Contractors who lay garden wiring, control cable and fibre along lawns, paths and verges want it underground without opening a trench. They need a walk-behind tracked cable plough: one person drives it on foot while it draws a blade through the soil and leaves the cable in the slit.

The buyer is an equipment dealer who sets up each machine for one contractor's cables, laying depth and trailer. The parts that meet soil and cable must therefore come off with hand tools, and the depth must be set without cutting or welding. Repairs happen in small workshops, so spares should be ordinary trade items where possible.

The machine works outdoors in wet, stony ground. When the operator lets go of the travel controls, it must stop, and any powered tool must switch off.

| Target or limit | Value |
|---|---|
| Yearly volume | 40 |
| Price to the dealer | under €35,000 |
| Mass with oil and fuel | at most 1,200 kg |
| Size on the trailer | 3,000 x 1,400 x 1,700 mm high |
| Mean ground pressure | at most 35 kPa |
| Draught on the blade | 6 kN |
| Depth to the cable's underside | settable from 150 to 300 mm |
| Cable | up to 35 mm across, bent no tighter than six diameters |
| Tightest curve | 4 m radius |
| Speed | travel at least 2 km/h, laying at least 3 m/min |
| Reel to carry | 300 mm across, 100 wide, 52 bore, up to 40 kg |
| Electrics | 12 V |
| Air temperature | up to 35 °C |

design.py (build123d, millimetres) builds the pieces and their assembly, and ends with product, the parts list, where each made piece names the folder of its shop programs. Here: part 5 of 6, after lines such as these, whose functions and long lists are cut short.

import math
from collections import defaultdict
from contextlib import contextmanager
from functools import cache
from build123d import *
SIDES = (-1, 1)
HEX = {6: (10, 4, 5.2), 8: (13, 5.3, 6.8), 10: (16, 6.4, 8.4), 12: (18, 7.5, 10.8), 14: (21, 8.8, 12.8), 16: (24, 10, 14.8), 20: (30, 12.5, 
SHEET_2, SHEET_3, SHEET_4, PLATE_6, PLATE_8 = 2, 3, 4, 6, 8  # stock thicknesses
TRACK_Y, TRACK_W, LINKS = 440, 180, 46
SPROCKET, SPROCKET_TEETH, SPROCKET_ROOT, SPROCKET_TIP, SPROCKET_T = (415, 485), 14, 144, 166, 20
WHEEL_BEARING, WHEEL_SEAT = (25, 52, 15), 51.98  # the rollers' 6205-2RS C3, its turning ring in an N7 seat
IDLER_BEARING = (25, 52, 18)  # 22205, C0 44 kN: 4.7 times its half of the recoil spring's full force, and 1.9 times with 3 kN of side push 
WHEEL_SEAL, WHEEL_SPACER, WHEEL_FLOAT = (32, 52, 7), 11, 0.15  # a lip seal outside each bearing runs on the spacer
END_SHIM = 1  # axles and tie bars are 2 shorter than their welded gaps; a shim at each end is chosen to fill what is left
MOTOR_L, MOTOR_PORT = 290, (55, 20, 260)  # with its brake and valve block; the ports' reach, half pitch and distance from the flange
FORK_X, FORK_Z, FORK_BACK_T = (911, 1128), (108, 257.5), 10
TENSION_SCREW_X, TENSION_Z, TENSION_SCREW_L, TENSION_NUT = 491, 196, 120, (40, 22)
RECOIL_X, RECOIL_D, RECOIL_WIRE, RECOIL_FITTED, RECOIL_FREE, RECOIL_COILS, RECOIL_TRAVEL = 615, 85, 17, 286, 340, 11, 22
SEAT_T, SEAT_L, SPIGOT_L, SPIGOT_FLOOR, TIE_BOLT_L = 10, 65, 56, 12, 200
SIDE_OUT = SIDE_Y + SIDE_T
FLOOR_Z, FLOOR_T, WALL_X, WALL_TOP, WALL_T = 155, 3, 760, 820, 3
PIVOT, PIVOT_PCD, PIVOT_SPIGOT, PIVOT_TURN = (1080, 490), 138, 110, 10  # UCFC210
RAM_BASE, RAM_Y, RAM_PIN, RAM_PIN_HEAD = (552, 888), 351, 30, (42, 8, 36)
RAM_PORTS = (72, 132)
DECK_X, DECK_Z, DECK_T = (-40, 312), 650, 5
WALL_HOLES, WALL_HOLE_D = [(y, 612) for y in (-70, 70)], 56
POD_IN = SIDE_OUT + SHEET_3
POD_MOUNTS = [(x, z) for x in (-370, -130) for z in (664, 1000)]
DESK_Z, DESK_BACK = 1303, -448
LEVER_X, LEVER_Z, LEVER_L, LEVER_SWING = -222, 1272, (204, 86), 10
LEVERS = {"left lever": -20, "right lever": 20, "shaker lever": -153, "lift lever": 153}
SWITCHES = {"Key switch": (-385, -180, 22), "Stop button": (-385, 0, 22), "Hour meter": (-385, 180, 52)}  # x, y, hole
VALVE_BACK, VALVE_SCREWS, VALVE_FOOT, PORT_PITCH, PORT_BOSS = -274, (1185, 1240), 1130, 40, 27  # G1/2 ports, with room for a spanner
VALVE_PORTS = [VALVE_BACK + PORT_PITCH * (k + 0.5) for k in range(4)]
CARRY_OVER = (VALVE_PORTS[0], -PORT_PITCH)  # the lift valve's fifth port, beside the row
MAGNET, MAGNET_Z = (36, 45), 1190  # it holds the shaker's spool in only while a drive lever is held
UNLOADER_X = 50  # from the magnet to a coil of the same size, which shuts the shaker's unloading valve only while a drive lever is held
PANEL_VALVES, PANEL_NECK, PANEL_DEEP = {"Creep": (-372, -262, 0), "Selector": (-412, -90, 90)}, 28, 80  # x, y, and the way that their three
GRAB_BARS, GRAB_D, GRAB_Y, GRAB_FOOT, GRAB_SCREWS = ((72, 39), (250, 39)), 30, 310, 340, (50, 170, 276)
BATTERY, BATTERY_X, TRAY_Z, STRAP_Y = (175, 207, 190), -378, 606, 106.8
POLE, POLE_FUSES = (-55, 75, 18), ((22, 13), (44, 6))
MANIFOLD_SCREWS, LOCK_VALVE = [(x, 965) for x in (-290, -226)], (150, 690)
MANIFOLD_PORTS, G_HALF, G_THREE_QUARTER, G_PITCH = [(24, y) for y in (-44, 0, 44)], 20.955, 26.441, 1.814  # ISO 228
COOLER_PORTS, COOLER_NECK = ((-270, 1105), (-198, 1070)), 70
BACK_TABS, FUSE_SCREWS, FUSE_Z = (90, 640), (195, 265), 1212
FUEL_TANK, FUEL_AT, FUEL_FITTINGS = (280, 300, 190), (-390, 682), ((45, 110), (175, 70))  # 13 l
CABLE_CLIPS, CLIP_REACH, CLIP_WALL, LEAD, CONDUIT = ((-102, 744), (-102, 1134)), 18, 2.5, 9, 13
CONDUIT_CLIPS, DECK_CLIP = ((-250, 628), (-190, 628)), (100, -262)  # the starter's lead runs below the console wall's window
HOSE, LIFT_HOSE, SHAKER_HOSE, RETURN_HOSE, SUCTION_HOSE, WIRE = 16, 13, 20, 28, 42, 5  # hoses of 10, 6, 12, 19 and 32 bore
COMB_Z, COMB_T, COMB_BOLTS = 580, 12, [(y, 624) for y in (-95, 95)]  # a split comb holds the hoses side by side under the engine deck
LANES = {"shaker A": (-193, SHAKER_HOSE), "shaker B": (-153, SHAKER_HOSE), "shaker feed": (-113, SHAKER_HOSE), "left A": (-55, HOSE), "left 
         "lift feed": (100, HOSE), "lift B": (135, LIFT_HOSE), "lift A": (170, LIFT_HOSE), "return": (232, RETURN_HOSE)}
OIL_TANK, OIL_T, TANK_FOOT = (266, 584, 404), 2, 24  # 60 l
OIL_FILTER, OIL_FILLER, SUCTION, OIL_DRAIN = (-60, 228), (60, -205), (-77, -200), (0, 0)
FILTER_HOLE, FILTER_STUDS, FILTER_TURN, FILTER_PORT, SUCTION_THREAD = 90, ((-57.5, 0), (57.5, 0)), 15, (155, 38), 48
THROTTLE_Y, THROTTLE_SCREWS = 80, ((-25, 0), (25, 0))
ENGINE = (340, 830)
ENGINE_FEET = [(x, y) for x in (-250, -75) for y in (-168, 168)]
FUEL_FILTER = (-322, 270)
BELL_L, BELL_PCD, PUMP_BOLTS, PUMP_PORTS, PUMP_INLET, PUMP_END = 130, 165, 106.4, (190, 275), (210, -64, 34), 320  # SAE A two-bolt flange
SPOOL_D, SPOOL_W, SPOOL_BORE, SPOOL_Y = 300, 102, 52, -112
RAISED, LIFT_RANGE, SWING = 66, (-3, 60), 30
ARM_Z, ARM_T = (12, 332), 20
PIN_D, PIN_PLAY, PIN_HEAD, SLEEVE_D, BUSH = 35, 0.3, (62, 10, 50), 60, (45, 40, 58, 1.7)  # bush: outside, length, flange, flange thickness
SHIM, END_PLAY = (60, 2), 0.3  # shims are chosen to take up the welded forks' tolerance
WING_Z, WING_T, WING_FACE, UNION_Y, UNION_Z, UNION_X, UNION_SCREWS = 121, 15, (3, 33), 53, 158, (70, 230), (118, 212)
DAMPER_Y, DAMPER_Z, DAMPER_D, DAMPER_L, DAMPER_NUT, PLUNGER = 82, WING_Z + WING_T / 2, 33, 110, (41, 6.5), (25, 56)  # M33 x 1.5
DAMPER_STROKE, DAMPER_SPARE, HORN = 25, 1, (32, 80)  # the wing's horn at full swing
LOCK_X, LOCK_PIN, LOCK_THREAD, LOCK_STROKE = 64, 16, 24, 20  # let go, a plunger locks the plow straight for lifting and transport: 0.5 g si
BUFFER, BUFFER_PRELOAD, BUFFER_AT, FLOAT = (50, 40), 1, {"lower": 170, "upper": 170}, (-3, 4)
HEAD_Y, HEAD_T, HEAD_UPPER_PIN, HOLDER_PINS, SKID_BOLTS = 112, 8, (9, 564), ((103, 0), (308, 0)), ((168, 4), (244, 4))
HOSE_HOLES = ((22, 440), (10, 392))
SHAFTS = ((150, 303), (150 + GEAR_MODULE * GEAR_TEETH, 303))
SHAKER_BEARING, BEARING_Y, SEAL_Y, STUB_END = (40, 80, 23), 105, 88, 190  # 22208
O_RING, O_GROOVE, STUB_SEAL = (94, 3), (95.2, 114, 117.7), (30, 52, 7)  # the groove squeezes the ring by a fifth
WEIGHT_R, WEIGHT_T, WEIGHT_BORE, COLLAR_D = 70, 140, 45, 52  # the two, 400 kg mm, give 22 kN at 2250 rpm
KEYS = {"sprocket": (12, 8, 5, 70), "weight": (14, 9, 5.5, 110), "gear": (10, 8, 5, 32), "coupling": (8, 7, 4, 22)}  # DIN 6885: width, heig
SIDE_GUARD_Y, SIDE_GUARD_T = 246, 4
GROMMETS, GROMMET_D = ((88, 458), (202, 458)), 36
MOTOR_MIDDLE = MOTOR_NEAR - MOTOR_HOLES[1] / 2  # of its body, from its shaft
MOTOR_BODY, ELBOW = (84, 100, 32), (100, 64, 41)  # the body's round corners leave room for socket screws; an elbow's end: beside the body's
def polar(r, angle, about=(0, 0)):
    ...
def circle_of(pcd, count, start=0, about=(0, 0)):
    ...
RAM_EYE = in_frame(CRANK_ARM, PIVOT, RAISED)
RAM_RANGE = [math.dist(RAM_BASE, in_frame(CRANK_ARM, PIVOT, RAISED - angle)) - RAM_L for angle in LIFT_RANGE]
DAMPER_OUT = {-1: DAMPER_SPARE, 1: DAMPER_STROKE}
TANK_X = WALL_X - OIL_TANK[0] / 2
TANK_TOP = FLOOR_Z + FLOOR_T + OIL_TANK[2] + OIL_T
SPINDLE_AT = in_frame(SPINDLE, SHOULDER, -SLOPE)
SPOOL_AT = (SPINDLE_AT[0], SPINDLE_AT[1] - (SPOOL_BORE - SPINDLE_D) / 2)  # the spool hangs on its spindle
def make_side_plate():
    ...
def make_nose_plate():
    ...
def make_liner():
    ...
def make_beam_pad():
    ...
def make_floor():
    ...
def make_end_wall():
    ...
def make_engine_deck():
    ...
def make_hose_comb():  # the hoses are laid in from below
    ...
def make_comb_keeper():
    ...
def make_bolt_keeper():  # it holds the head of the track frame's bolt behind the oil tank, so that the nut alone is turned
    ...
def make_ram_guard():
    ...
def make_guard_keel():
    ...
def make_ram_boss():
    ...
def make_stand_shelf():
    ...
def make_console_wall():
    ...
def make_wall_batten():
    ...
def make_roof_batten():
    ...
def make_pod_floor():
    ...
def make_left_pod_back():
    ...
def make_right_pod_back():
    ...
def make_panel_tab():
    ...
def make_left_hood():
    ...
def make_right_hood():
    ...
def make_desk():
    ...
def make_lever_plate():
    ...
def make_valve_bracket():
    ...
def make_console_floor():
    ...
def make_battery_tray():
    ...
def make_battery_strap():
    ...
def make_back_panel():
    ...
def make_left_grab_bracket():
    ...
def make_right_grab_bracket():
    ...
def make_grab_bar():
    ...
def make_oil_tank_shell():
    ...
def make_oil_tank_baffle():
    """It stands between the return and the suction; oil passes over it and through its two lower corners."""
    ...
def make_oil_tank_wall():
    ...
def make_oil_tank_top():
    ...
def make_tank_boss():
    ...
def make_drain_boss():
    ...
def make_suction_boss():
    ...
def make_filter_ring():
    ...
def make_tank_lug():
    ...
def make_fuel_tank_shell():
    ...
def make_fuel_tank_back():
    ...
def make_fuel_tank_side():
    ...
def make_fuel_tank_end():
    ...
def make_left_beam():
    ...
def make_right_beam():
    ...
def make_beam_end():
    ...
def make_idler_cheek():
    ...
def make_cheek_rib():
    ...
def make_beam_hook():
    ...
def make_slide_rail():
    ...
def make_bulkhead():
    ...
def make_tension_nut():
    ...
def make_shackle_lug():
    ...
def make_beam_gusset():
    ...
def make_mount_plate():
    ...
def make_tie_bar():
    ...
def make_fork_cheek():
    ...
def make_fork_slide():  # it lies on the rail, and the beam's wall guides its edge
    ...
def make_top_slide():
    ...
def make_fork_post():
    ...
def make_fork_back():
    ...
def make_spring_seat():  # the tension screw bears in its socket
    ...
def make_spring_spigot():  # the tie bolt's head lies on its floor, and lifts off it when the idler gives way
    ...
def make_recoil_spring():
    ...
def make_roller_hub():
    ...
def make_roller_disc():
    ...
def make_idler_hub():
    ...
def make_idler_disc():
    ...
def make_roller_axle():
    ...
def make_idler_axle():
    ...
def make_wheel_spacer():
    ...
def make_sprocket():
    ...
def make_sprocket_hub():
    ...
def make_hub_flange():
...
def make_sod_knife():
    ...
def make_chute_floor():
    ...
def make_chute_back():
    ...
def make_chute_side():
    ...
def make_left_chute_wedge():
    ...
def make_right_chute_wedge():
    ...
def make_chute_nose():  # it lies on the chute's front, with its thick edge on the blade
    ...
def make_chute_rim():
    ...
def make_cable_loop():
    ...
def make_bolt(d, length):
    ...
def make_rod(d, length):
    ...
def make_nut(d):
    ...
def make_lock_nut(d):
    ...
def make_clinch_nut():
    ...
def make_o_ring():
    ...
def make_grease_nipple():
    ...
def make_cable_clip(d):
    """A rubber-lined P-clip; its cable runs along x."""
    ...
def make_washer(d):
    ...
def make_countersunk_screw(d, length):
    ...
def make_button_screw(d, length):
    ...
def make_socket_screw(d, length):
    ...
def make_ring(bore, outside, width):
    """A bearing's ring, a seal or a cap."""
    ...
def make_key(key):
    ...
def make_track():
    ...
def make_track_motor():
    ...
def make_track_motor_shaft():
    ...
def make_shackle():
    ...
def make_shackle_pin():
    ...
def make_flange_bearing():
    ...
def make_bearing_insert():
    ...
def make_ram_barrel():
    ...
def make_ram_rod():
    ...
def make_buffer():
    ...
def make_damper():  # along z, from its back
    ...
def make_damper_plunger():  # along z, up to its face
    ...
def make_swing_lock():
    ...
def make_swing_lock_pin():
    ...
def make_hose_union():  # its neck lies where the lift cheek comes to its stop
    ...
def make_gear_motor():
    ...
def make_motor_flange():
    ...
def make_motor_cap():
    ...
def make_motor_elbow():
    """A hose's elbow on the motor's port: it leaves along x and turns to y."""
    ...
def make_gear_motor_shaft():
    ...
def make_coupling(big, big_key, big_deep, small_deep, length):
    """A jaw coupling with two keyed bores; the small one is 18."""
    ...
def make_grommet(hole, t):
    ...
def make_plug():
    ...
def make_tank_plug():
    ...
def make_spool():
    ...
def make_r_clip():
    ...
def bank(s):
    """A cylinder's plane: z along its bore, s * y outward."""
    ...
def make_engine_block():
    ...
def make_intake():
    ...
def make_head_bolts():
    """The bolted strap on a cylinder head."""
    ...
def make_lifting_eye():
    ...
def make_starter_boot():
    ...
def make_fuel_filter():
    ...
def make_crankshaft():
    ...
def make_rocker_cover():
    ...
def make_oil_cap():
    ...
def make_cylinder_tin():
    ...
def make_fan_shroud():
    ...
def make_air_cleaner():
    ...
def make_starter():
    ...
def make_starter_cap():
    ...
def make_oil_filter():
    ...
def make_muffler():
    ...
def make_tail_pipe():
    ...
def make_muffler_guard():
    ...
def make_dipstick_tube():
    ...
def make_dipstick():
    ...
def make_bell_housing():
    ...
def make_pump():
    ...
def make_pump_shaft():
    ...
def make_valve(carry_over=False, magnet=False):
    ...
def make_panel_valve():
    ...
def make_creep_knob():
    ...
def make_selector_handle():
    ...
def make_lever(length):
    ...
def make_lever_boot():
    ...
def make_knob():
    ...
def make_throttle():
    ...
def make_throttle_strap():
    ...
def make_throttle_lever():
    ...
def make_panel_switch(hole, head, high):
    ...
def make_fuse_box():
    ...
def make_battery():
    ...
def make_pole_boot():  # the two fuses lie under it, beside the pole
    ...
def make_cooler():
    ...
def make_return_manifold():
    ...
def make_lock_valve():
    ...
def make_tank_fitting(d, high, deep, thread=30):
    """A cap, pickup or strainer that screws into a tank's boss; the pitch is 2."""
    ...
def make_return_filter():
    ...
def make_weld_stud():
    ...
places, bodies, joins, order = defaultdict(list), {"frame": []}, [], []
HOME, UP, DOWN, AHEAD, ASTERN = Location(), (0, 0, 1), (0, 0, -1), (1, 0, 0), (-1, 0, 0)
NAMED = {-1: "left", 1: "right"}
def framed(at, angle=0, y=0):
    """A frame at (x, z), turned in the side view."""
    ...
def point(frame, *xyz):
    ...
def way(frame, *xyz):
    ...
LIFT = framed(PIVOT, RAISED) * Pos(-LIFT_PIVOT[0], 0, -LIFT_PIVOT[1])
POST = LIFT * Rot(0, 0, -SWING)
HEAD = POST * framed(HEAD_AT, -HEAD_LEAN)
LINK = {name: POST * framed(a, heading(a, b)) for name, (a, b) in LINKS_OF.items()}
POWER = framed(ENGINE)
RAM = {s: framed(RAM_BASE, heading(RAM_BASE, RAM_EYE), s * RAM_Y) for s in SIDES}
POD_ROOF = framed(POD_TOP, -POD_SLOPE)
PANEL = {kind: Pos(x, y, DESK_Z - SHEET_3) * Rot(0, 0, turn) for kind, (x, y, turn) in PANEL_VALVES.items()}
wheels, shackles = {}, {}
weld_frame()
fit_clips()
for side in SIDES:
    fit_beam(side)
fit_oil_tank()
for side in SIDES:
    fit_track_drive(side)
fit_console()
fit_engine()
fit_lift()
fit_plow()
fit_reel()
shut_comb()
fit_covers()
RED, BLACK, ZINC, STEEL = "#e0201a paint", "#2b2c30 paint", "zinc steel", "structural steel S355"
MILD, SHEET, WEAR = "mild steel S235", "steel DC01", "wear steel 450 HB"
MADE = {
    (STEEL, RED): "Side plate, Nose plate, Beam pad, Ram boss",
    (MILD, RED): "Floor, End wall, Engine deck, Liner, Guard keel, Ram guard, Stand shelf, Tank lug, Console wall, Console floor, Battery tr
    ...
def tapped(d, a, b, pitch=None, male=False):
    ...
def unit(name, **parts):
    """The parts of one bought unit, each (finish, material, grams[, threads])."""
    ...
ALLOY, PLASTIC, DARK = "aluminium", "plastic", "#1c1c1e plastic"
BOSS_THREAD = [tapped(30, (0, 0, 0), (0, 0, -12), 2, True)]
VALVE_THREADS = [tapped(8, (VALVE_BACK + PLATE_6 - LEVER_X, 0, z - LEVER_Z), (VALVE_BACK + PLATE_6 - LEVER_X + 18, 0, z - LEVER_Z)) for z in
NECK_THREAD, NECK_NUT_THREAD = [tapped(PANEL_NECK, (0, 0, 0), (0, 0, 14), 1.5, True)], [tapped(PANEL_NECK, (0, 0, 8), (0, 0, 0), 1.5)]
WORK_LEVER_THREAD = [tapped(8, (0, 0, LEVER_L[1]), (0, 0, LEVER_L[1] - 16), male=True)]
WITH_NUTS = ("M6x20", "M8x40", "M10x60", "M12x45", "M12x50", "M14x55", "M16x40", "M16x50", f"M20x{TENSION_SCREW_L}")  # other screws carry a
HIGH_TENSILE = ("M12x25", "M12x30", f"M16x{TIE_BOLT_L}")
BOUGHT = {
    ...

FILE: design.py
    **unit("full-height lock nut ISO 7040 M16, class 10", Blade_nut=(ZINC, "steel", 38, [tapped(16, (0, 0, 0), (0, 0, HEX[16][2]))])),
    **unit(f"pin shim {PIN_D} x {SHIM[0]} x {SHIM[1]}, from a set of 0.5 to 3", Shim=("steel", "spring steel", 28)),
    **unit("weld-in tube insert M10 for 30 x 2 tube", Tube_insert=(BLACK, MILD, 68, [tapped(10, (0, 0, 20), (0, 0, 0))])),
    **unit("cable spool 300 x 100", Spool=("#26282c plastic", PLASTIC, 900)),
    **{f"{name.title()} key": {"bought": f"parallel key DIN 6885 A {w} x {h} x {long}", "finish": "steel", "material": "steel", "grams": round(w * h * long * 0.0074)} for name, (w, h, _, long) in KEYS.items()},
    "R-clip": {"bought": "spring clip (R-clip) DIN 11024, 3.6 mm wire", "finish": ZINC, "material": "spring steel", "grams": 18, "flexible": True},
    **unit("V-twin petrol motor 999 cm3, 25.7 kW at 3600 rpm, 72 N m, 12 V starter and 20 A charging coil, with muffler",
           Engine_block=("#9a9da1 paint", ALLOY, 33500, [tapped(10, (x, y, DECK_Z - ENGINE[1]), (x, y, DECK_Z - ENGINE[1] + 22)) for x, y in ENGINE_FEET] + [tapped(10, (0, y, z), (-24, y, z)) for y, z in circle_of(BELL_PCD, 4, 45)]),
           Crankshaft=("steel", "steel", 1700), Fan_shroud=(DARK, PLASTIC, 9000), Air_cleaner=("#35383e plastic", PLASTIC, 2000), Starter=("black paint", "steel", 2600), Starter_cap=(ZINC, "steel", 150),
           Rocker_cover=("#b4b6ba paint", ALLOY, 450), Cylinder_tin=("#8d948c paint", "steel", 350), Oil_cap=("#f0b414 plastic", PLASTIC, 20), Oil_filter=("black paint", "steel", 300),
           Muffler=("#45464b paint", "steel", 4800), Muffler_guard=("#303136 paint", "steel", 1500), Tail_pipe=("steel", "steel", 100), Dipstick_tube=(ZINC, "steel", 80), Dipstick=("#f0b414 plastic", PLASTIC, 20),
           Intake=(DARK, ALLOY, 1500), Starter_boot=("#d81e1e rubber", "rubber", 10), Fuel_filter=("#2a5fc0 plastic", PLASTIC, 50), Head_bolts=(ZINC, "steel", 150), Lifting_eye=(ZINC, "steel", 70)),
    **unit("bell housing, engine to SAE A", Bell_housing=(ALLOY, ALLOY, 1800, [tapped(10, (x, y, BELL_L), (x, y, BELL_L - 20)) for x, y in circle_of(PUMP_BOLTS, 2, 90)])),
    **unit("double gear pump 14 + 4 cm3, 200 bar, SAE A", Pump=(ALLOY, ALLOY, 5200), Pump_shaft=("steel", "steel", 230)),
    **unit("section of a flow-sharing proportional spool valve, 18 l/min, with inlet check, unloader, 200 bar relief, spring-centred lever and two-pole neutral switch",
           Drive_valve=("black paint", "cast iron", 3400, VALVE_THREADS), Drive_lever=(ZINC, "steel", 140, [tapped(8, (0, 0, LEVER_L[0]), (0, 0, LEVER_L[0] - 16), male=True)])),
    **unit("open-centre spool valve 50 l/min, with 200 bar relief, solenoid unloading valve 12 V 20 W, open at rest, 10 bar at 50 l/min, spring-centred lever with electromagnetic detent 12 V 10 W, and neutral switch",
           Shaker_valve=("black paint", "cast iron", 4000, VALVE_THREADS), Shaker_lever=(ZINC, "steel", 90, WORK_LEVER_THREAD)),
    **unit("spool valve 20 l/min, with 200 bar relief, 100 bar port reliefs, carry-over, spring-centred lever and neutral switch",
           Lift_valve=("black paint", "cast iron", 3600, VALVE_THREADS), Lift_lever=(ZINC, "steel", 90, WORK_LEVER_THREAD)),
    **unit("pressure-compensated three-way flow regulator 1 to 12 l/min, panel mounted", Creep_valve=(ZINC, "steel", 1800, NECK_THREAD),
           Creep_valve_nut=(ZINC, "steel", 25, NECK_NUT_THREAD), Creep_knob=(DARK, PLASTIC, 35)),
    **unit("three-way rotary diverter valve G1/2, 60 l/min, 250 bar, two detented positions with open crossover, panel mounted", Selector_valve=(ZINC, "cast iron", 1800, NECK_THREAD),
           Selector_valve_nut=(ZINC, "steel", 25, NECK_NUT_THREAD), Selector_handle=(DARK, PLASTIC, 30)),
    **unit("oval rubber lever boot for a 36 x 20 slot in 2 mm sheet", Lever_boot=("black rubber", "rubber", 6)),
    **unit("lever knob M8", Knob=(DARK, PLASTIC, 20, [tapped(8, (0, 0, -14), (0, 0, 2))])),
    **unit("friction throttle lever", Throttle=(DARK, "zinc", 120, [tapped(6, (*at, 0), (*at, 14)) for at in THROTTLE_SCREWS]), Throttle_lever=("#d81e1e plastic", PLASTIC, 20)),
    **unit("saddle clamp for 30 mm tube", Throttle_strap=(ZINC, "steel", 30)),
    **unit("key switch off-run-start 12 V 30 A", Key_switch=("chrome", "zinc", 80), Key_switch_nut=(ZINC, "steel", 10)),
    **unit("latching stop button 22 mm, 12 V 10 A, one make and one break contact", Stop_button=("#d81e1e plastic", PLASTIC, 50), Stop_button_nut=(DARK, PLASTIC, 5)),
    **unit("hour meter 12 V, 52 mm", Hour_meter=(DARK, PLASTIC, 70), Hour_meter_nut=(DARK, PLASTIC, 10)),
    **unit("fuse and relay box 12 V: 30 A main, 15 A fan, 5 A ignition, 5 A shaker detent and unloading valve, starter relay", Fuse_box=(DARK, PLASTIC, 180)),
    **unit("starter battery 12 V 45 Ah, L1", Battery=(DARK, PLASTIC, 11500)),
    **unit("oil cooler 100 l/min, 0.2 kW/K, with 3 bar bypass and guarded fan 12 V 90 W", Oil_cooler=("black paint", ALLOY, 6500, [tapped(8, (x, z, 0), (x, z, -20)) for x, z in POD_MOUNTS])),
    **unit("return manifold 3 x G1/2 to G3/4", Return_manifold=(ALLOY, ALLOY, 700, [tapped(8, (s * 32, 0, 0), (s * 32, 0, 20)) for s in SIDES]
           + [tapped(G_HALF, (*at, 40), (*at, 26), G_PITCH) for at in MANIFOLD_PORTS] + [tapped(G_THREE_QUARTER, (-12, 62, 22), (-12, 46, 22), G_PITCH)])),
    **unit("double pilot-operated check valve G3/8, 250 bar, with throttles", Lock_valve=(ZINC, "steel", 1400)),
    **unit("tank-top return filter 100 l/min, 25 micron, with bypass and flange seal", Return_filter=("#1e4fa0 paint", ALLOY, 1000)),
    **unit("filler breather with dipstick", Oil_filler=(DARK, PLASTIC, 90, BOSS_THREAD)),

    **unit("suction pipe 32 bore with strainer and bonded seal", Suction_strainer=(ZINC, "steel", 900, [tapped(SUCTION_THREAD, (0, 0, 0), (0, 0, -12), 2, True)])),
    **unit("weld stud M8 x 20", Weld_stud=("steel", MILD, 8, [tapped(8, (0, 0, 20), (0, 0, 2), male=True)])),
    **unit(f"rubber-lined P-clip {LEAD} mm", Cable_clip=(ZINC, "steel", 8)),
    **unit(f"rubber-lined P-clip {CONDUIT} mm", Conduit_clip=(ZINC, "steel", 10)),
    **unit("battery plus terminal with two fuses, 200 A and 40 A, in a rubber boot", Pole_boot=("#d81e1e rubber", "rubber", 120)),
    **unit("grease nipple DIN 71412 A M6", Grease_nipple=(ZINC, "steel", 3, [tapped(6, (0, 0, 0), (0, 0, -6), male=True)])),
    "Clinch nut": {"bought": "CLINCH M6", "finish": ZINC},
    "O-ring": {"bought": f"ORING {O_RING[0]}x{O_RING[1]}", "material": "rubber NBR"},
    **unit("vented fuel cap", Fuel_cap=(DARK, PLASTIC, 60, BOSS_THREAD)),
    **unit("fuel pickup with filter and tap", Fuel_pickup=("#2a5fc0 plastic", PLASTIC, 90, BOSS_THREAD)),
    **unit("sealed ball bearing 6205-2RS C3, 25 x 52 x 15", Wheel_bearing_inner=("steel", "steel", 45), Wheel_bearing_outer=("steel", "steel", 85)),
    **unit("spherical roller bearing 22205, 25 x 52 x 18, packed with grease", Idler_bearing_inner=("steel", "steel", 70), Idler_bearing_outer=("steel", "steel", 110)),
    **unit(f"shim washer 13 x 32 x {END_SHIM}, from a set of 0.2 to 2", Axle_shim=("steel", "spring steel", 5)),
    **unit(f"shim washer 17 x 30 x {END_SHIM}, from a set of 0.2 to 2", Tie_shim=("steel", "spring steel", 4)),
    **unit("radial shaft seal 32 x 52 x 7 NBR, with dirt lip", Wheel_seal=("black rubber", "rubber NBR", 14)),
    **{name: {"bought": f"{standard} {name.split()[-1]}" + " class 10.9" * name.endswith(HIGH_TENSILE) + " with locking patch" * (kind.endswith(("Bolt", "screw")) and not name.endswith(WITH_NUTS)),
              "finish": "blackened steel" if kind in ("Cap screw", "Button screw") else ZINC} for name in places
       for kind, standard in (("Bolt", "ISO4017"), ("Nut", "ISO4032"), ("Lock nut", "ISO7040"), ("Washer", "ISO7089"), ("Cap screw", "ISO10642"), ("Socket screw", "ISO4762"), ("Button screw", "ISO7380"), ("Rod", "ROD")) if name.startswith(kind + " M")},
}
PIECES = {**{name: {"folder": name.lower().replace(" ", "_"), "material": material, "finish": finish} for (material, finish), names in MADE.items() for name in names.split(", ")}, **BOUGHT}

# ---------------------------------------------------------------- hoses and wires
def cable(d, *legs, finish="black rubber"):
    """Each leg is (body, frame, corners) and is laid with bends of 3.2 diameters; from one leg to the next the cable hangs free."""
    through = []
    for body, frame, corners in legs:
        spots = [Vector(point(frame, *p)) for p in corners]
        ways = [(b - a).normalized() for a, b in zip(spots, spots[1:])]
        stops = [(spots[0], ways[0])]
        for at, a, b in zip(spots[1:], ways, ways[1:]):
            half = math.radians(a.get_angle(b)) / 2
            reach, crown = 3.2 * d * math.tan(half), (at + (b - a).normalized() * 3.2 * d * (1 / math.cos(half) - 1), (a + b).normalized())
            stops += [(at - a * reach, a), *[crown] * (half > 0.4), (at + b * reach, b)]
        through += [[body, [round(v, 1) for v in at], [round(v, 3) for v in to]] for at, to in [*stops, (spots[-1], ways[-1])]]
    return {"d": d, "finish": finish, "through": through}


def laid(*corners):
    return "frame", HOME, corners


def valve_port(lever, port, z):
    """Down from a valve's port (0 pressure, 1 return, 2 and 3 work, 4 carry-over) to height z."""
    x, beside = CARRY_OVER if port == 4 else (VALVE_PORTS[port], 0)
    return [(x, LEVERS[lever] + beside, VALVE_FOOT), (x, LEVERS[lever] + beside, z)]


def panel_port(kind, port, z):
    """Up from height z to port -1, 0 or 1 of a valve under the desk."""
    x, y, foot = point(PANEL[kind], port * PORT_PITCH, 0, -PANEL_DEEP)
    return [(x, y, z), (x, y, foot)]


def lane(name, lever, port, x):
    """From a valve's port down to the comb, and on through it to x."""
    y, (top, knee) = LANES[name][0], valve_port(lever, port, 870)
    return [top, *[knee, (knee[0], y, 720)] * (y != knee[1]), (knee[0], y, COMB_Z), (x, y, COMB_Z)]


def hydraulics():
    pump_z, lock_z, (big, small), (reach, half, back) = ENGINE[1] - 72, LOCK_VALVE[1] + 20, (ENGINE[0] + x for x in PUMP_PORTS), MOTOR_PORT
    (sx, sy), filter_at = (TANK_X + SUCTION[0], SUCTION[1]), (TANK_X + OIL_FILTER[0], OIL_FILTER[1])
    feed = [(VALVE_PORTS[0], LANES["shaker feed"][0], z) for z in (840, COMB_Z)]
    hoses = [cable(SUCTION_HOSE, laid((sx, sy, TANK_TOP + 42), (sx, sy, ENGINE[1] + PUMP_INLET[2]), (sx, PUMP_INLET[1], ENGINE[1] + PUMP_INLET[2]))),
             cable(SHAKER_HOSE, laid(*panel_port("Selector", 0, 960)[::-1], *feed, (330, *feed[1][1:]), (big, 0, 660), (big, 0, pump_z))),
             cable(HOSE, laid(*lane("lift feed", "lift lever", 0, 400), (small, 0, 680), (small, 0, pump_z))),
             cable(SHAKER_HOSE, laid(*valve_port("shaker lever", 0, 1050), *panel_port("Selector", -1, 1050))),
             cable(SHAKER_HOSE, laid(*valve_port("left lever", 0, 1050), *panel_port("Selector", 1, 1050))),
             cable(LIFT_HOSE, laid(*valve_port("lift lever", 4, 1075), *panel_port("Creep", -1, 1075))),
             cable(LIFT_HOSE, laid(*valve_port("right lever", 0, 1025), *panel_port("Creep", 0, 1025))),
             cable(LIFT_HOSE, laid(*valve_port("left lever", 1, 995), (-310, -50, 995), *panel_port("Creep", 1, 995)))]
    port_x = sum(x for x, _ in MANIFOLD_SCREWS) / 2 + MANIFOLD_PORTS[0][0]
    for (_, up), lever, d in zip(MANIFOLD_PORTS, ("shaker lever", "right lever", "lift lever"), (SHAKER_HOSE, SHAKER_HOSE, HOSE)):
        z = MANIFOLD_SCREWS[0][1] + up
        hoses.append(cable(d, laid(*valve_port(lever, 1, z), (port_x, 245, z), (port_x, SIDE_OUT - 26, z))))
    (x0, z0), (x1, z1), neck, port, y = *COOLER_PORTS, POD_IN + COOLER_NECK, TANK_TOP + PLATE_6 + FILTER_PORT[1], LANES["return"][0]
    hoses.append(cable(RETURN_HOSE, laid((x0, SIDE_OUT - 22, 1011), (x0, SIDE_OUT - 22, z0), (x0, neck, z0))))
    hoses.append(cable(RETURN_HOSE, laid((x1, neck, z1), (x1, y, z1), (x1, y, COMB_Z), (330, y, COMB_Z), *[(*polar(r, FILTER_PORT[0], filter_at), port) for r in (116, 66)])))
    for s in SIDES:
        for name, port, z in (("A", 2, SPROCKET[1] - half), ("B", 3, SPROCKET[1] + half)):
            y = s * (SIDE_OUT - back)
            hoses.append(cable(HOSE, laid(*lane(f"{NAMED[s]} {name}", f"{NAMED[s]} lever", port, 60 * (port - 2)), (200 + 60 * (port - 2), y, z), (SPROCKET[0] - reach, y, z))))
    for name, port in (("lift A", 2), ("lift B", 3)):
        y = LANES[name][0]
        hoses.append(cable(LIFT_HOSE, laid(*lane(name, "lift lever", port, 380), (550, y, lock_z), (WALL_X - TANK_FOOT - 45, y, lock_z))))
    for s in SIDES:
        for along_ram, x in zip(RAM_PORTS, (714, 740)):
            banjo = (f"{NAMED[s]} barrel", RAM[s], [(along_ram, -s * 14, -52), (along_ram, -s * 45, -52)])
            hoses.append(cable(LIFT_HOSE, banjo, laid((x, s * 200, lock_z), (x, LOCK_VALVE[0] + s * 45, lock_z))))
    runs = {-1: [*lane("shaker A", "shaker lever", 2, 400), (520, -120, 590), (660, *WALL_HOLES[0])], 1: [*lane("shaker B", "shaker lever", 3, 400), (660, *WALL_HOLES[1])]}
    for (s, run), wall, hole, grommet in zip(runs.items(), WALL_HOLES, HOSE_HOLES, GROMMETS):
        window = ("lift", LIFT, [(-150, wall[0], 275), (-150, wall[0], 200), (-80, wall[0], 200)])
        ends = [("post", POST, [(x + dx, s * UNION_Y, UNION_Z) for dx in reach]) for x, reach in zip(UNION_X, ((-4, 0), (0, 10)))]
        hoses.append(cable(SHAKER_HOSE, laid(*run, (WALL_X + 10, *wall)), window, ends[0]))
        out = -SIDE_GUARD_Y - SIDE_GUARD_T - PLATE_8 - ELBOW[2]
        elbow = [(SHAFTS[0][0] + s * ELBOW[0], out, SHAFTS[0][1] + MOTOR_MIDDLE + ELBOW[1] + z) for z in (20, 0)]
        across_guard = [(hole[0], -154, hole[1]), (grommet[0], -198, grommet[1])] if s < 0 else [(hole[0], -166, hole[1]), (grommet[0], -172, grommet[1])]
        inside = ("head", HEAD, [(-60, s * UNION_Y, hole[1]), (hole[0], s * UNION_Y, hole[1]), *across_guard, (grommet[0], out, grommet[1]), *elbow])
        hoses.append(cable(SHAKER_HOSE, ends[1], inside))
    return hoses


def fuel_and_throttle():
    x, y = FUEL_AT[0] + FUEL_FITTINGS[1][0], -POD_IN - SHEET_3 - FUEL_FITTINGS[1][1]
    fx, fy = ENGINE[0] + FUEL_FILTER[0], FUEL_FILTER[1]
    lever = ("frame", POD_ROOF * framed(GRAB_BARS[1], 0, THROTTLE_Y), [(0, -22, 30), (0, -60, 30)])
    return [cable(11, laid((x, y, 1035), (x, y, 1085), (x, -290, 1085), (-100, -230, 1085), (-100, fy, 1085), (-100, fy, 740), (fx, fy, 740), (fx, fy, ENGINE[1] - 36))),
            cable(11, laid((fx, fy, ENGINE[1] + 36), (fx, fy, 1030), (fx, 190, 1150), (110, 170, 1150), (110, 70, 1150))),
            cable(5, lever, laid((-50, -90, 1300), (-30, -165, 1180), (0, -150, 1150), (0, -140, 1118)))]


def wiring():
    px, py, pz = BATTERY_X + POLE[0], POLE[1], TRAY_Z + BATTERY[2] + POLE[2]
    box_y, under, red = sum(FUSE_SCREWS) / 2, FUSE_Z - 22, "#c0281e plastic"
    (starter_y, _), (feed_y, feed) = ((y - py, d) for y, d in POLE_FUSES)
    wall, low, deck = CONDUIT / 2 + CLIP_WALL - SIDE_OUT, CONDUIT_CLIPS[0][1] + CLIP_REACH, (DECK_CLIP[1] - CLIP_REACH, DECK_Z + CONDUIT / 2 + CLIP_WALL)
    wires = [cable(CONDUIT, laid((px, starter_y, pz - 8), (px, starter_y, 870), (px, -250, 870), (-385, -290, low + 15), (-290, wall, low), (-172, wall, low), (-90, deck[0], deck[1] + 3), (40, *deck), (240, *deck),
                                 (240, -210, 806), (190, -210, 806))),
             cable(LEAD, laid((px, py, pz), (px, py, 860), (px, LEAD_Y, 860), (-300, LEAD_Y, LEAD_Z), (-60, LEAD_Y, LEAD_Z), (60, 297, 700), (268, 297, 700), (268, 150, 700))),
             cable(feed, laid((px, feed_y, pz - 8), (px, feed_y, 880), (-330, 140, 940), (-310, box_y - 18, 1080), (-310, box_y - 18, under)), finish=red),
             cable(4, laid((px + 9, py, pz - 8), (-345, py, pz - 8), (-345, py + 20, 880), (-325, box_y - 4, 1040), (-310, box_y - 4, 1120), (-310, box_y - 4, under)))]
    coil = LEVERS["shaker lever"] + PORT_PITCH / 2 + MAGNET[1]
    wires.append(cable(WIRE, laid((-302, box_y + 5, under), (-302, box_y + 5, 1098), (-302, coil + 24, 1098), (LEVER_X, coil + 24, 1098), (LEVER_X, coil + 24, MAGNET_Z), (LEVER_X, coil, MAGNET_Z))))
    wires.append(cable(WIRE, laid(*[(LEVER_X + x, coil + y, MAGNET_Z + 10) for x, y in ((0, 0), (0, 24), (UNLOADER_X, 24), (UNLOADER_X, 0))])))  # on to the unloading valve
    for k, (x, y, _) in enumerate(SWITCHES.values()):
        z = 1196 + 12 * k
        wires.append(cable(7, laid((VALVE_BACK - 48, box_y + 18 - 14 * k, z), (x - 20 + 12 * k, box_y + 18 - 14 * k + 20 * (k > 1), z), (x, y, z), (x, y, DESK_Z - 48))))
    for k, y in enumerate(sorted(LEVERS.values(), reverse=True)):  # the valves' neutral switches
        wires.append(cable(4, laid((-284, box_y - 20 + 6 * k, under), (-284, box_y - 20 + 6 * k, 1128 - 6 * k), (-290, y, 1128 - 6 * k), (-290, y, 1157), (VALVE_BACK + PLATE_6, y, 1157))))
    wires.append(cable(6, laid((-310, box_y + 18, under), (-310, box_y + 18, 1095), (-318, 300, 1095), (-318, 524, 1095), (-250, 526, 880), (-250, 526, 850), (-250, POD_IN + 192, 832))))
    wires.append(cable(LEAD, laid((-296, box_y + 14, under), (-296, box_y + 14, LOOM_Z), (-200, LEAD_Y, LOOM_Z), (-62, LEAD_Y, LOOM_Z), (-72, 210, LOOM_Z - 40), (-85, 150, 1040), (ENGINE[0] - 374, 150, 1040))))
    for s in SIDES:  # spark plug leads
        wires.append(cable(7, ("frame", POWER * bank(s).location, [(0, s * 110, 253), (0, s * 138, 253), (-48, s * 130, 215), (-77, s * 112, 190)]), finish="black silicone rubber"))
    return wires


LEAD_Y, LEAD_Z, LOOM_Z = SIDE_OUT - LEAD / 2 - CLIP_WALL, *(z + CLIP_REACH for _, z in CABLE_CLIPS)
# Oil: tank, strainer and two pump sections, 59 l/min in all; with both at their 200 bar reliefs they take 65 N m of the engine's 68.
# The large one (46 l/min) goes to the selector. At WORK it feeds only the shaker's valve, which sends it to the motor, through the unions on the post,
# or back to the tank; at TRAVEL it feeds only the drive valves, 18 l/min a track. So the shaker's lever never changes the tracks' speed.
# The small one (13 l/min) feeds the lift's valve and both rams (100 bar, through the lock valve), and goes on through the creep valve to the drive valves.
# For laying, the selector stands at WORK, the rams press the blade in until the skids touch, both drive levers are held right over, and the creep knob
# sets the speed (about 6 l/min for 4 m/min). The lock valve holds the depth: 6 kN of draught lift with 4.26 kN m, the plow's weight holds 1.21, and
# the rest is 17 kN on the rams' arm of 184, or 42 bar. Oil releases the track brakes; they close when a lever is let go or the engine stops.
# All returns by manifold, cooler and filter: some 7 kW while laying
# 12 V: the 45 Ah battery and the engine's 20 A charging coil. 25 mm2 cables feed the starter (150 A; in conduit, behind a 200 A fuse on the pole)
# and earth the engine block; 4 mm2 leads feed the fuse and relay box (30 A; behind a 40 A fuse on the pole). From the box: key switch (three cores),
# stop button (four cores: it earths the ignition and opens the fuel solenoid's feed, so engine, pump and every drive stop), hour meter (two), the
# valves' neutral switches (two each, in series with the starter relay, and two more for each drive valve's second pole), the shaker valve's detent magnet
# and, in parallel, its unloading valve (two, 2.5 A, 5 A fuse), the cooler's fan (two, 15 A fuse) and the engine's plug (five: charge, ignition earth, fuel solenoid, starter solenoid, return).
# Operator presence: the drive valves' second poles, in parallel, feed that magnet and the unloading valve. When both drive levers are let go, the
# shaker's lever springs back, its oil goes to the tank and the weights coast down. If a hand holds that lever, the oil goes to the tank too, but up to
# 10 bar stays on the motor and may keep the weights turning: the unloading valve must also shut the spool's feed, which is still to come.
# The machine has no control board, encoder or position sensor.
CABLES = hydraulics() + fuel_and_throttle() + wiring()


def placed(name, piece):
    return [at * piece for at in places[name]]


def hinge(name, on, moves, frame, at=(0, 0), axis=(0, 1, 0), **more):
    return {"name": name, "type": "hinge", "on": on, "moves": moves, "at": point(frame, at[0], 0, at[1]), "axis": way(frame, *axis), **more}


if __name__ == "__main__":
    assembly = Compound(children=[
        *placed("Floor", make_floor()),  # Floor
        *placed("Side plate", make_side_plate()),  # Side plate
        *placed("End wall", make_end_wall()),  # End wall
        *placed("Engine deck", make_engine_deck()),  # Engine deck
        *placed("Tank lug", make_tank_lug()),  # Tank lug
        *placed("Liner", make_liner()),  # Liner
        *placed("Bolt keeper", make_bolt_keeper()),  # Bolt keeper
        *placed("Beam pad", make_beam_pad()),  # Beam pad
        *placed("Nose plate", make_nose_plate()),  # Nose plate
        *placed("Guard keel", make_guard_keel()),  # Guard keel
        *placed("Ram guard", make_ram_guard()),  # Ram guard
        *placed("Ram boss", make_ram_boss()),  # Ram boss
        *placed("Stand shelf", make_stand_shelf()),  # Stand shelf
        *placed("Console wall", make_console_wall()),  # Console wall
        *placed("Wall batten", make_wall_batten()),  # Wall batten
        *placed("Roof batten", make_roof_batten()),  # Roof batten
        *placed("Console floor", make_console_floor()),  # Console floor
        *placed("Battery tray", make_battery_tray()),  # Battery tray
        *placed("Clinch nut", make_clinch_nut()),  # Clinch nut
        *placed("Valve bracket", make_valve_bracket()),  # Valve bracket
        *placed("Desk", make_desk()),  # Desk
        *placed("Pod floor", make_pod_floor()),  # Pod floor
        *placed("Left pod back", make_left_pod_back()),  # Left pod back
        *placed("Panel tab", make_panel_tab()),  # Panel tab
        *placed("Right pod back", make_right_pod_back()),  # Right pod back
        *placed("Left beam", make_left_beam()),  # Left beam
        *placed("Bulkhead", make_bulkhead()),  # Bulkhead
        *placed("Tension nut", make_tension_nut()),  # Tension nut
        *placed("Beam end", make_beam_end()),  # Beam end
        *placed("Idler cheek", make_idler_cheek()),  # Idler cheek
        *placed("Cheek rib", make_cheek_rib()),  # Cheek rib
        *placed("Slide rail", make_slide_rail()),  # Slide rail
        *placed("Beam hook", make_beam_hook()),  # Beam hook
        *placed("Shackle lug", make_shackle_lug()),  # Shackle lug
        *placed("Beam gusset", make_beam_gusset()),  # Beam gusset
        *placed("Mount plate", make_mount_plate()),  # Mount plate
        *placed("Nut M20", make_nut(20)),  # Nut M20
        *placed("Bolt M20x120", make_bolt(20, TENSION_SCREW_L)),  # Bolt M20x120
        *placed("Spring seat", make_spring_seat()),  # Spring seat
        *placed("Recoil spring", make_recoil_spring()),  # Recoil spring
        *placed("Bolt M16x200", make_bolt(16, TIE_BOLT_L)),  # Bolt M16x200
        *placed("Fork back", make_fork_back()),  # Fork back
        *placed("Spring spigot", make_spring_spigot()),  # Spring spigot
        *placed("Fork cheek", make_fork_cheek()),  # Fork cheek
        *placed("Fork slide", make_fork_slide()),  # Fork slide
        *placed("Top slide", make_top_slide()),  # Top slide
        *placed("Fork post", make_fork_post()),  # Fork post
        *placed("Idler hub", make_idler_hub()),  # Idler hub
        *placed("Idler disc", make_idler_disc()),  # Idler disc
        *placed("Idler axle", make_idler_axle()),  # Idler axle
        *placed("Wheel bearing inner", make_ring(WHEEL_BEARING[0], 33.6, WHEEL_BEARING[2])),  # Wheel bearing inner
        *placed("Wheel bearing outer", make_ring(33.8, *WHEEL_BEARING[1:])),  # Wheel bearing outer
        *placed("Idler bearing inner", make_ring(IDLER_BEARING[0], 33.6, IDLER_BEARING[2])),  # Idler bearing inner
        *placed("Idler bearing outer", make_ring(33.8, *IDLER_BEARING[1:])),  # Idler bearing outer
        *placed("Axle shim", make_ring(13, 32, END_SHIM)),  # Axle shim
        *placed("Tie shim", make_ring(17, 30, END_SHIM)),  # Tie shim
        *placed("Wheel spacer", make_wheel_spacer()),  # Wheel spacer
        *placed("Wheel seal", make_ring(*WHEEL_SEAL)),  # Wheel seal
        *placed("Washer M12", make_washer(12)),  # Washer M12
        *placed("Bolt M12x30", make_bolt(12, 30)),  # Bolt M12x30
        *placed("Tie bar", make_tie_bar()),  # Tie bar
        *placed("Roller hub", make_roller_hub()),  # Roller hub
        *placed("Roller disc", make_roller_disc()),  # Roller disc
        *placed("Roller axle", make_roller_axle()),  # Roller axle
        *placed("Bolt M12x25", make_bolt(12, 25)),  # Bolt M12x25
        *placed("Bolt M16x25", make_bolt(16, 25)),  # Bolt M16x25
        *placed("Washer M16", make_washer(16)),  # Washer M16
        *placed("Bolt M16x30", make_bolt(16, 30)),  # Bolt M16x30
        *placed("Bolt M16x50", make_bolt(16, 50)),  # Bolt M16x50
        *placed("Lock nut M16", make_lock_nut(16)),  # Lock nut M16
        *placed("Bolt M10x25", make_bolt(10, 25)),  # Bolt M10x25
        *placed("Shackle", make_shackle()),  # Shackle
        *placed("Shackle pin", make_shackle_pin()),  # Shackle pin
        *placed("Right beam", make_right_beam()),  # Right beam
        *placed("Oil tank shell", make_oil_tank_shell()),  # Oil tank shell
        *placed("Oil tank wall", make_oil_tank_wall()),  # Oil tank wall
        *placed("Oil tank baffle", make_oil_tank_baffle()),  # Oil tank baffle
        *placed("Oil tank top", make_oil_tank_top()),  # Oil tank top
        *placed("Tank boss", make_tank_boss()),  # Tank boss
        *placed("Drain boss", make_drain_boss()),  # Drain boss
        *placed("Suction boss", make_suction_boss()),  # Suction boss
        *placed("Filter ring", make_filter_ring()),  # Filter ring
        *placed("Weld stud", make_weld_stud()),  # Weld stud
        *placed("Oil filler", make_tank_fitting(60, 45, 120)),  # Oil filler
        *placed("Suction strainer", make_tank_fitting(44, 30, 385, SUCTION_THREAD)),  # Suction strainer
        *placed("Return filter", make_return_filter()),  # Return filter
        *placed("Tank plug", make_tank_plug()),  # Tank plug
        *placed("Lock nut M8", make_lock_nut(8)),  # Lock nut M8
        *placed("Lock nut M10", make_lock_nut(10)),  # Lock nut M10
        *placed("Wall grommet", make_grommet(WALL_HOLE_D, WALL_T)),  # Wall grommet
        *placed("Lock valve", make_lock_valve()),  # Lock valve
        *placed("Bolt M10x60", make_bolt(10, 60)),  # Bolt M10x60
        *placed("Track motor", make_track_motor()),  # Track motor
        *placed("Track motor shaft", make_track_motor_shaft()),  # Track motor shaft
        *placed("Bolt M12x45", make_bolt(12, 45)),  # Bolt M12x45
        *placed("Lock nut M12", make_lock_nut(12)),  # Lock nut M12
        *placed("Sprocket key", make_key("sprocket")),  # Sprocket key
        *placed("Sprocket hub", make_sprocket_hub()),  # Sprocket hub
        *placed("Hub flange", make_hub_flange()),  # Hub flange
        *placed("Sprocket", make_sprocket()),  # Sprocket
        *placed("Bolt M12x50", make_bolt(12, 50)),  # Bolt M12x50
        *placed("End washer", make_end_washer()),  # End washer
        *placed("Hub cap", make_ring(0, 57, 5)),  # Hub cap
        *placed("Track", make_track()),  # Track
        *placed("Lever plate", make_lever_plate()),  # Lever plate
        *placed("Bolt M6x12", make_bolt(6, 12)),  # Bolt M6x12
        *placed("Drive valve", make_valve()),  # Drive valve
        *placed("Drive lever", make_lever(LEVER_L[0])),  # Drive lever
        *placed("Bolt M8x20", make_bolt(8, 20)),  # Bolt M8x20
        *placed("Knob", make_knob()),  # Knob
        *placed("Lever boot", make_lever_boot()),  # Lever boot
        *placed("Shaker valve", make_valve(magnet=True)),  # Shaker valve
        *placed("Shaker lever", make_lever(LEVER_L[1])),  # Shaker lever
        *placed("Lift valve", make_valve(carry_over=True)),  # Lift valve
        *placed("Lift lever", make_lever(LEVER_L[1])),  # Lift lever
        *placed("Key switch", make_panel_switch(22, 14, 22)),  # Key switch
        *placed("Key switch nut", make_ring(22, 30, 8)),  # Key switch nut
        *placed("Stop button", make_panel_switch(22, 40, 26)),  # Stop button
        *placed("Stop button nut", make_ring(22, 30, 8)),  # Stop button nut
        *placed("Hour meter", make_panel_switch(52, 54, 10)),  # Hour meter
        *placed("Hour meter nut", make_ring(52, 62, 8)),  # Hour meter nut
        *placed("Creep valve", make_panel_valve()),  # Creep valve
        *placed("Creep valve nut", make_ring(PANEL_NECK, 38, 8)),  # Creep valve nut
        *placed("Creep knob", make_creep_knob()),  # Creep knob
        *placed("Selector valve", make_panel_valve()),  # Selector valve
        *placed("Selector valve nut", make_ring(PANEL_NECK, 38, 8)),  # Selector valve nut
        *placed("Selector handle", make_selector_handle()),  # Selector handle
        *placed("Hose comb", make_hose_comb()),  # Hose comb
        *placed("Comb keeper", make_comb_keeper()),  # Comb keeper
        *placed("Bolt M8x40", make_bolt(8, 40)),  # Bolt M8x40
        *placed("Fuse box", make_fuse_box()),  # Fuse box
        *placed("Bolt M6x10", make_bolt(6, 10)),  # Bolt M6x10
        *placed("Return manifold", make_return_manifold()),  # Return manifold
        *placed("Bolt M8x16", make_bolt(8, 16)),  # Bolt M8x16
        *placed("Oil cooler", make_cooler()),  # Oil cooler
        *placed("Fuel tank back", make_fuel_tank_back()),  # Fuel tank back
        *placed("Fuel tank shell", make_fuel_tank_shell()),  # Fuel tank shell
        *placed("Fuel tank end", make_fuel_tank_end()),  # Fuel tank end
        *placed("Fuel tank side", make_fuel_tank_side()),  # Fuel tank side
        *placed("Fuel cap", make_tank_fitting(64, 30, 20)),  # Fuel cap
        *placed("Fuel pickup", make_tank_fitting(44, 45, 270)),  # Fuel pickup
        *placed("Cable clip", make_cable_clip(LEAD)),  # Cable clip
        *placed("Conduit clip", make_cable_clip(CONDUIT)),  # Conduit clip
        *placed("Bolt M6x16", make_bolt(6, 16)),  # Bolt M6x16
        *placed("Bolt M6x20", make_bolt(6, 20)),  # Bolt M6x20
        *placed("Lock nut M6", make_lock_nut(6)),  # Lock nut M6
        *placed("Battery", make_battery()),  # Battery
        *placed("Pole boot", make_pole_boot()),  # Pole boot
        *placed("Battery strap", make_battery_strap()),  # Battery strap
        *placed("Rod M6x215", make_rod(6, 215)),  # Rod M6x215
        *placed("Left grab bracket", make_left_grab_bracket()),  # Left grab bracket
        *placed("Grab bar", make_grab_bar()),  # Grab bar
        *placed("Tube insert", make_ring(10, GRAB_D - 4.4, 20)),  # Tube insert
        *placed("Button screw M10x20", make_button_screw(10, 20)),  # Button screw M10x20
        *placed("Right grab bracket", make_right_grab_bracket()),  # Right grab bracket
        *placed("Throttle", make_throttle()),  # Throttle
        *placed("Throttle lever", make_throttle_lever()),  # Throttle lever
        *placed("Throttle strap", make_throttle_strap()),  # Throttle strap
        *placed("Engine block", make_engine_block()),  # Engine block
        *placed("Fan shroud", make_fan_shroud()),  # Fan shroud
        *placed("Air cleaner", make_air_cleaner()),  # Air cleaner
        *placed("Starter", make_starter()),  # Starter
        *placed("Muffler", make_muffler()),  # Muffler
        *placed("Muffler guard", make_muffler_guard()),  # Muffler guard
        *placed("Intake", make_intake()),  # Intake
        *placed("Starter boot", make_starter_boot()),  # Starter boot
        *placed("Fuel filter", make_fuel_filter()),  # Fuel filter
        *placed("Rocker cover", make_rocker_cover()),  # Rocker cover
        *placed("Head bolts", make_head_bolts()),  # Head bolts
        *placed("Lifting eye", make_lifting_eye()),  # Lifting eye
        *placed("Cylinder tin", make_cylinder_tin()),  # Cylinder tin
        *placed("Oil cap", make_oil_cap()),  # Oil cap
        *placed("Starter cap", make_starter_cap()),  # Starter cap
        *placed("Oil filter", make_oil_filter()),  # Oil filter
        *placed("Tail pipe", make_tail_pipe()),  # Tail pipe
        *placed("Dipstick tube", make_dipstick_tube()),  # Dipstick tube
        *placed("Dipstick", make_dipstick()),  # Dipstick
        *placed("Crankshaft", make_crankshaft()),  # Crankshaft
        *placed("Pump coupling", make_coupling(36.52, 8, 44, 36, 90)),  # Pump coupling
        *placed("Bell housing", make_bell_housing()),  # Bell housing
        *placed("Bolt M10x30", make_bolt(10, 30)),  # Bolt M10x30
        *placed("Pump", make_pump()),  # Pump
        *placed("Pump shaft", make_pump_shaft()),  # Pump shaft
        *placed("Bolt M14x55", make_bolt(14, 55)),  # Bolt M14x55
        *placed("King tube", make_king_tube()),  # King tube
        *placed("Lift rib", make_lift_rib()),  # Lift rib
        *placed("Lift lug", make_lift_lug()),  # Lift lug
        *placed("Lock lug", make_lock_lug()),  # Lock lug
        *placed("Lift back", make_lift_back()),  # Lift back
        *placed("Lift cheek", make_lift_cheek()),  # Lift cheek
        *placed("Pivot tube", make_pivot_tube()),  # Pivot tube
        *placed("Crank", make_crank()),  # Crank
        *placed("Crank gusset", make_crank_gusset()),  # Crank gusset
        *placed("Crank pin", make_crank_pin()),  # Crank pin
        *placed("Damper", make_damper()),  # Damper
        *placed("Damper plunger", make_damper_plunger()),  # Damper plunger
        *placed("Damper nut", make_ring(DAMPER_D, *DAMPER_NUT)),  # Damper nut
        *placed("Bush", make_bush()),  # Bush
        *placed("Grease nipple", make_grease_nipple()),  # Grease nipple
        *placed("Flange bearing", make_flange_bearing()),  # Flange bearing
        *placed("Bearing insert", make_bearing_insert()),  # Bearing insert
        *placed("Lock nut M14", make_lock_nut(14)),  # Lock nut M14
        *placed("Pivot pin", make_pivot_pin()),  # Pivot pin
        *placed("Pivot washer", make_pivot_washer()),  # Pivot washer
        *placed("Bolt M16x160", make_bolt(16, 160)),  # Bolt M16x160
        *placed("Ram barrel", make_ram_barrel()),  # Ram barrel
        *placed("Ram rod", make_ram_rod()),  # Ram rod
        *placed("Ram pin", make_ram_pin()),  # Ram pin
        *placed("Pin cap", make_pin_cap()),  # Pin cap
        *placed("Cap screw M12x30", make_countersunk_screw(12, 30)),  # Cap screw M12x30
        *placed("Lower arm", make_lower_arm()),  # Lower arm
        *placed("Arm rib", make_arm_rib()),  # Arm rib
        *placed("Post web", make_post_web()),  # Post web
        *placed("Post plate", make_post_plate()),  # Post plate
        *placed("Upper arm", make_upper_arm()),  # Upper arm

        *placed("Stop wing", make_stop_wing()),  # Stop wing
        *placed("Post rib", make_post_rib()),  # Post rib
        *placed("Buffer seat", make_buffer_seat()),  # Buffer seat
        *placed("Post sleeve", make_post_sleeve()),  # Post sleeve
        *placed("Buffer", make_buffer()),  # Buffer
        *placed("Hose union", make_hose_union()),  # Hose union
        *placed("Swing lock", make_swing_lock()),  # Swing lock
        *placed("Swing lock pin", make_swing_lock_pin()),  # Swing lock pin
        *placed("Lower link web", make_lower_link_web()),  # Lower link web
        *placed("Lower link arm", make_lower_link_arm()),  # Lower link arm
        *placed("Link sleeve", make_link_sleeve()),  # Link sleeve
        *placed("Pin boss", make_pin_boss()),  # Pin boss
        *placed("Lock boss", make_lock_boss()),  # Lock boss
        *placed("Shim", make_ring(PIN_D + 0.5, *SHIM)),  # Shim
        *placed("Post pin", make_post_pin()),  # Post pin
        *placed("Link cap", make_link_cap()),  # Link cap
        *placed("Upper link web", make_upper_link_web()),  # Upper link web
        *placed("Upper link arm", make_upper_link_arm()),  # Upper link arm
        *placed("Case wall", make_case_wall()),  # Case wall
        *placed("Left head plate", make_left_head_plate()),  # Left head plate
        *placed("Right head plate", make_right_head_plate()),  # Right head plate
        *placed("Head roof", make_head_roof()),  # Head roof
        *placed("Hose angle", make_hose_angle()),  # Hose angle
        *placed("Guard rail", make_guard_rail()),  # Guard rail
        *placed("Weight", make_weight()),  # Weight
        *placed("Driven shaft", make_driven_shaft()),  # Driven shaft
        *placed("Weight key", make_key("weight")),  # Weight key
        *placed("Shaft spacer", make_shaft_spacer()),  # Shaft spacer
        *placed("Bearing cartridge", make_bearing_cartridge()),  # Bearing cartridge
        *placed("Shaft seal", make_ring(COLLAR_D, 72, 8)),  # Shaft seal
        *placed("Shaker bearing inner", make_ring(SHAKER_BEARING[0], 54, SHAKER_BEARING[2])),  # Shaker bearing inner
        *placed("Shaker bearing outer", make_ring(54.1, *SHAKER_BEARING[1:])),  # Shaker bearing outer
        *placed("O-ring", make_o_ring()),  # O-ring
        *placed("Gear key", make_key("gear")),  # Gear key
        *placed("Blind cover", make_blind_cover()),  # Blind cover
        *placed("Bolt M8x35", make_bolt(8, 35)),  # Bolt M8x35
        *placed("Bolt M8x30", make_bolt(8, 30)),  # Bolt M8x30
        *placed("Bearing cover", make_bearing_cover()),  # Bearing cover
        *placed("Timing gear", make_timing_gear()),  # Timing gear
        *placed("Drive shaft", make_drive_shaft()),  # Drive shaft
        *placed("Seal cover", make_seal_cover()),  # Seal cover
        *placed("Stub seal", make_ring(*STUB_SEAL)),  # Stub seal
        *placed("Coupling key", make_key("coupling")),  # Coupling key
        *placed("Motor coupling", make_coupling(30, KEYS["coupling"][0], 33, 29.1, 90)),  # Motor coupling
        *placed("Lantern tube", make_lantern_tube()),  # Lantern tube
        *placed("Lantern foot", make_lantern_foot()),  # Lantern foot
        *placed("Bolt M8x45", make_bolt(8, 45)),  # Bolt M8x45
        *placed("Pilot ring", make_pilot_ring()),  # Pilot ring
        *placed("Head grommet", make_grommet(GROMMET_D, HEAD_T)),  # Head grommet
        *placed("Case lid", make_case_lid()),  # Case lid
        *placed("Cover gasket", make_cover_gasket()),  # Cover gasket
        *placed("Cover flange", make_cover_flange()),  # Cover flange
        *placed("Cover band", make_cover_band()),  # Cover band
        *placed("Cover lid", make_cover_lid()),  # Cover lid
        *placed("Sight glass", make_plug()),  # Sight glass
        *placed("Filler plug", make_plug()),  # Filler plug
        *placed("Drain plug", make_plug()),  # Drain plug
        *placed("Breather", make_plug()),  # Breather
        *placed("Left side guard", make_left_side_guard()),  # Left side guard
        *placed("Motor ring", make_motor_ring()),  # Motor ring
        *placed("Grommet", make_grommet(GROMMET_D, SIDE_GUARD_T)),  # Grommet
        *placed("Right side guard", make_right_side_guard()),  # Right side guard
        *placed("Bolt M8x12", make_bolt(8, 12)),  # Bolt M8x12
        *placed("Motor disc", make_motor_disc()),  # Motor disc
        *placed("Motor elbow", make_motor_elbow()),  # Motor elbow
        *placed("Motor flange", make_motor_flange()),  # Motor flange
        *placed("Gear motor", make_gear_motor()),  # Gear motor
        *placed("Motor cap", make_motor_cap()),  # Motor cap
        *placed("Gear motor shaft", make_gear_motor_shaft()),  # Gear motor shaft
        *placed("Bolt M8x25", make_bolt(8, 25)),  # Bolt M8x25
        *placed("Socket screw M8x25", make_socket_screw(8, 25)),  # Socket screw M8x25
        *placed("Left front guard", make_left_front_guard()),  # Left front guard
        *placed("Right front guard", make_right_front_guard()),  # Right front guard
        *placed("Holder plate", make_holder_plate()),  # Holder plate
        *placed("Holder sleeve", make_holder_sleeve()),  # Holder sleeve
        *placed("Sod knife", make_sod_knife()),  # Sod knife
        *placed("Blade bolt", make_bolt(16, 65)),  # Blade bolt
        *placed("Blade nut", make_lock_nut(16)),  # Blade nut
        *placed("Holder pin", make_holder_pin()),  # Holder pin
        *placed("Blade", make_blade()),  # Blade
        *placed("Chute floor", make_chute_floor()),  # Chute floor
        *placed("Chute side", make_chute_side()),  # Chute side
        *placed("Chute back", make_chute_back()),  # Chute back
        *placed("Left chute wedge", make_left_chute_wedge()),  # Left chute wedge
        *placed("Right chute wedge", make_right_chute_wedge()),  # Right chute wedge
        *placed("Chute nose", make_chute_nose()),  # Chute nose
        *placed("Chute rim", make_chute_rim()),  # Chute rim
        *placed("Cable loop", make_cable_loop()),  # Cable loop
        *placed("Skid", make_skid()),  # Skid
        *placed("Skid bracket", make_skid_bracket()),  # Skid bracket
        *placed("Skid rib", make_skid_rib()),  # Skid rib
        *placed("Bolt M16x40", make_bolt(16, 40)),  # Bolt M16x40
        *placed("Head pin", make_head_pin()),  # Head pin
        *placed("King pin", make_king_pin()),  # King pin
        *placed("Stand plate", make_stand_plate()),  # Stand plate
        *placed("Stand foot", make_stand_foot()),  # Stand foot
        *placed("Left stand post", make_left_stand_post()),  # Left stand post
        *placed("Left stand toe", make_left_stand_toe()),  # Left stand toe
        *placed("Post cap", make_post_cap()),  # Post cap
        *placed("Toe cap", make_toe_cap()),  # Toe cap
        *placed("Right stand post", make_right_stand_post()),  # Right stand post
        *placed("Right stand toe", make_right_stand_toe()),  # Right stand toe
        *placed("Spool", make_spool()),  # Spool
        *placed("Spindle", make_spindle()),  # Spindle
        *placed("R-clip", make_r_clip()),  # R-clip
        *placed("Back panel", make_back_panel()),  # Back panel
        *placed("Left hood", make_left_hood()),  # Left hood
        *placed("Washer M8", make_washer(8)),  # Washer M8
        *placed("Right hood", make_right_hood()),  # Right hood
    ])
    product = {
        "name": "RED RCL-02 tracked vibratory cable plow",
        "yearly": 40,
        "pieces": PIECES,
        "bodies": bodies,
        "joins": joins,
        "joints": [
            *[{"name": f"{NAMED[s]} recoil", "type": "slide", "on": "frame", "moves": f"{NAMED[s]} fork", "at": [FORK_X[0], s * TRACK_Y, TENSION_Z], "axis": list(ASTERN), "range": [0, RECOIL_TRAVEL]} for s in SIDES],
            *[hinge(body.replace("sprocket", "track"), body.replace("plow idler", "fork") if "plow" in body else "frame", body, frame) for body, (_, frame) in wheels.items()],
            hinge("lift", "frame", "lift", HOME, PIVOT, range=list(LIFT_RANGE)),
            *[hinge(f"{NAMED[s]} ram swivel", "frame", f"{NAMED[s]} barrel", RAM[s], range=[-8, 2]) for s in SIDES],
            *[{"name": f"{NAMED[s]} ram", "type": "slide", "on": f"{NAMED[s]} barrel", "moves": f"{NAMED[s]} rod", "at": point(RAM[s], 420, 0, 0), "axis": way(RAM[s], *AHEAD), "range": RAM_RANGE} for s in SIDES],
            hinge("swing", "lift", "post", LIFT, axis=UP, range=[0, 2 * SWING], holds_by="load"),
            *[{"name": f"{NAMED[s]} damper", "type": "slide", "on": "lift", "moves": f"{NAMED[s]} plunger", "at": point(LIFT, 0, s * DAMPER_Y, DAMPER_Z), "axis": way(LIFT, *AHEAD),
               "range": [-DAMPER_OUT[s], DAMPER_STROKE - DAMPER_OUT[s]]} for s in SIDES],
            {"name": "swing lock", "type": "slide", "on": "post", "moves": "lock pin", "at": point(POST, LOCK_X, 0, ARM_Z[1]), "axis": way(POST, *DOWN), "range": [0, LOCK_STROKE], "after": {"swing": SWING}},
            hinge("float", "post", "upper link", LINK["upper"], range=list(FLOAT), holds_by=["Buffer-2", "Upper link web-1"]),
            hinge("lower link", "post", "lower link", LINK["lower"], range=[-2 * FLOAT[1], 2 * FLOAT[1]]),
            hinge("head", "upper link", "head", HEAD, HEAD_UPPER_PIN, range=[-2 * FLOAT[1], 2 * FLOAT[1]]),
            hinge("shaker", "head", "drive rotor", HEAD, SHAFTS[0]),
            hinge("counter shaft", "head", "driven rotor", HEAD, SHAFTS[1]),
            hinge("engine", "frame", "crank", POWER, axis=AHEAD),
            hinge("spindle", "frame", "spindle", HOME, SPINDLE_AT, slack=True),
            hinge("reel", "spindle", "spool", Pos(0, SPOOL_Y, 0), SPOOL_AT, slack=True),
            *[hinge(body, "frame", body, eye, axis=AHEAD, range=[0, 120], slack=True) for body, eye in shackles.items()],
            *[hinge(body, "frame", body, Pos(LEVER_X, y, LEVER_Z), range=[-LEVER_SWING, LEVER_SWING]) for body, y in LEVERS.items()],
        ],
        "loops": [
            *[{"between": [f"{NAMED[s]} rod", "lift"], "at": [RAM_EYE[0], s * RAM_Y, RAM_EYE[1]], "axis": [0, 1, 0]} for s in SIDES],
            {"between": ["lower link", "head"], "at": point(HEAD, 0, 0, 0), "axis": way(HEAD, 0, 1, 0)},
        ],
        "couples": [
            {"follows": "counter shaft", "drive": "shaker", "ratio": -1, "between": ["Timing gear-1", "Timing gear-2"]},
            *[{"follows": body, "drive": f"{NAMED[s]} track", "between": [wheel, wheels[f"{NAMED[s]} sprocket"][0]], "belt": f"Track-{k + 1}"}
              for k, s in enumerate(SIDES) for body, (wheel, _) in wheels.items() if body.startswith(NAMED[s]) and "sprocket" not in body],
        ],
        "followers": [{"joint": f"{NAMED[s]} damper", "between": [f"Damper plunger-{k + 1}", f"Stop wing-{k + 1}"], "toward": 1} for k, s in enumerate(SIDES)],
        "stops": [
            {"joint": "swing", "at": 0, "between": ["Stop wing-1", "Lift cheek-1"]},
            {"joint": "swing", "at": 2 * SWING, "between": ["Stop wing-2", "Lift cheek-2"]},
            *[{"joint": f"{NAMED[s]} recoil", "at": 0, "between": [f"Spring spigot-{k + 1}", f"Bolt M16x{TIE_BOLT_L}-{k + 1}"]} for k, s in enumerate(SIDES)],
            *[{"joint": f"{NAMED[s]} recoil", "at": RECOIL_TRAVEL, "between": [f"Fork post-{2 * k + 1}", f"{NAMED[s].title()} beam-1"]} for k, s in enumerate(SIDES)],
        ],
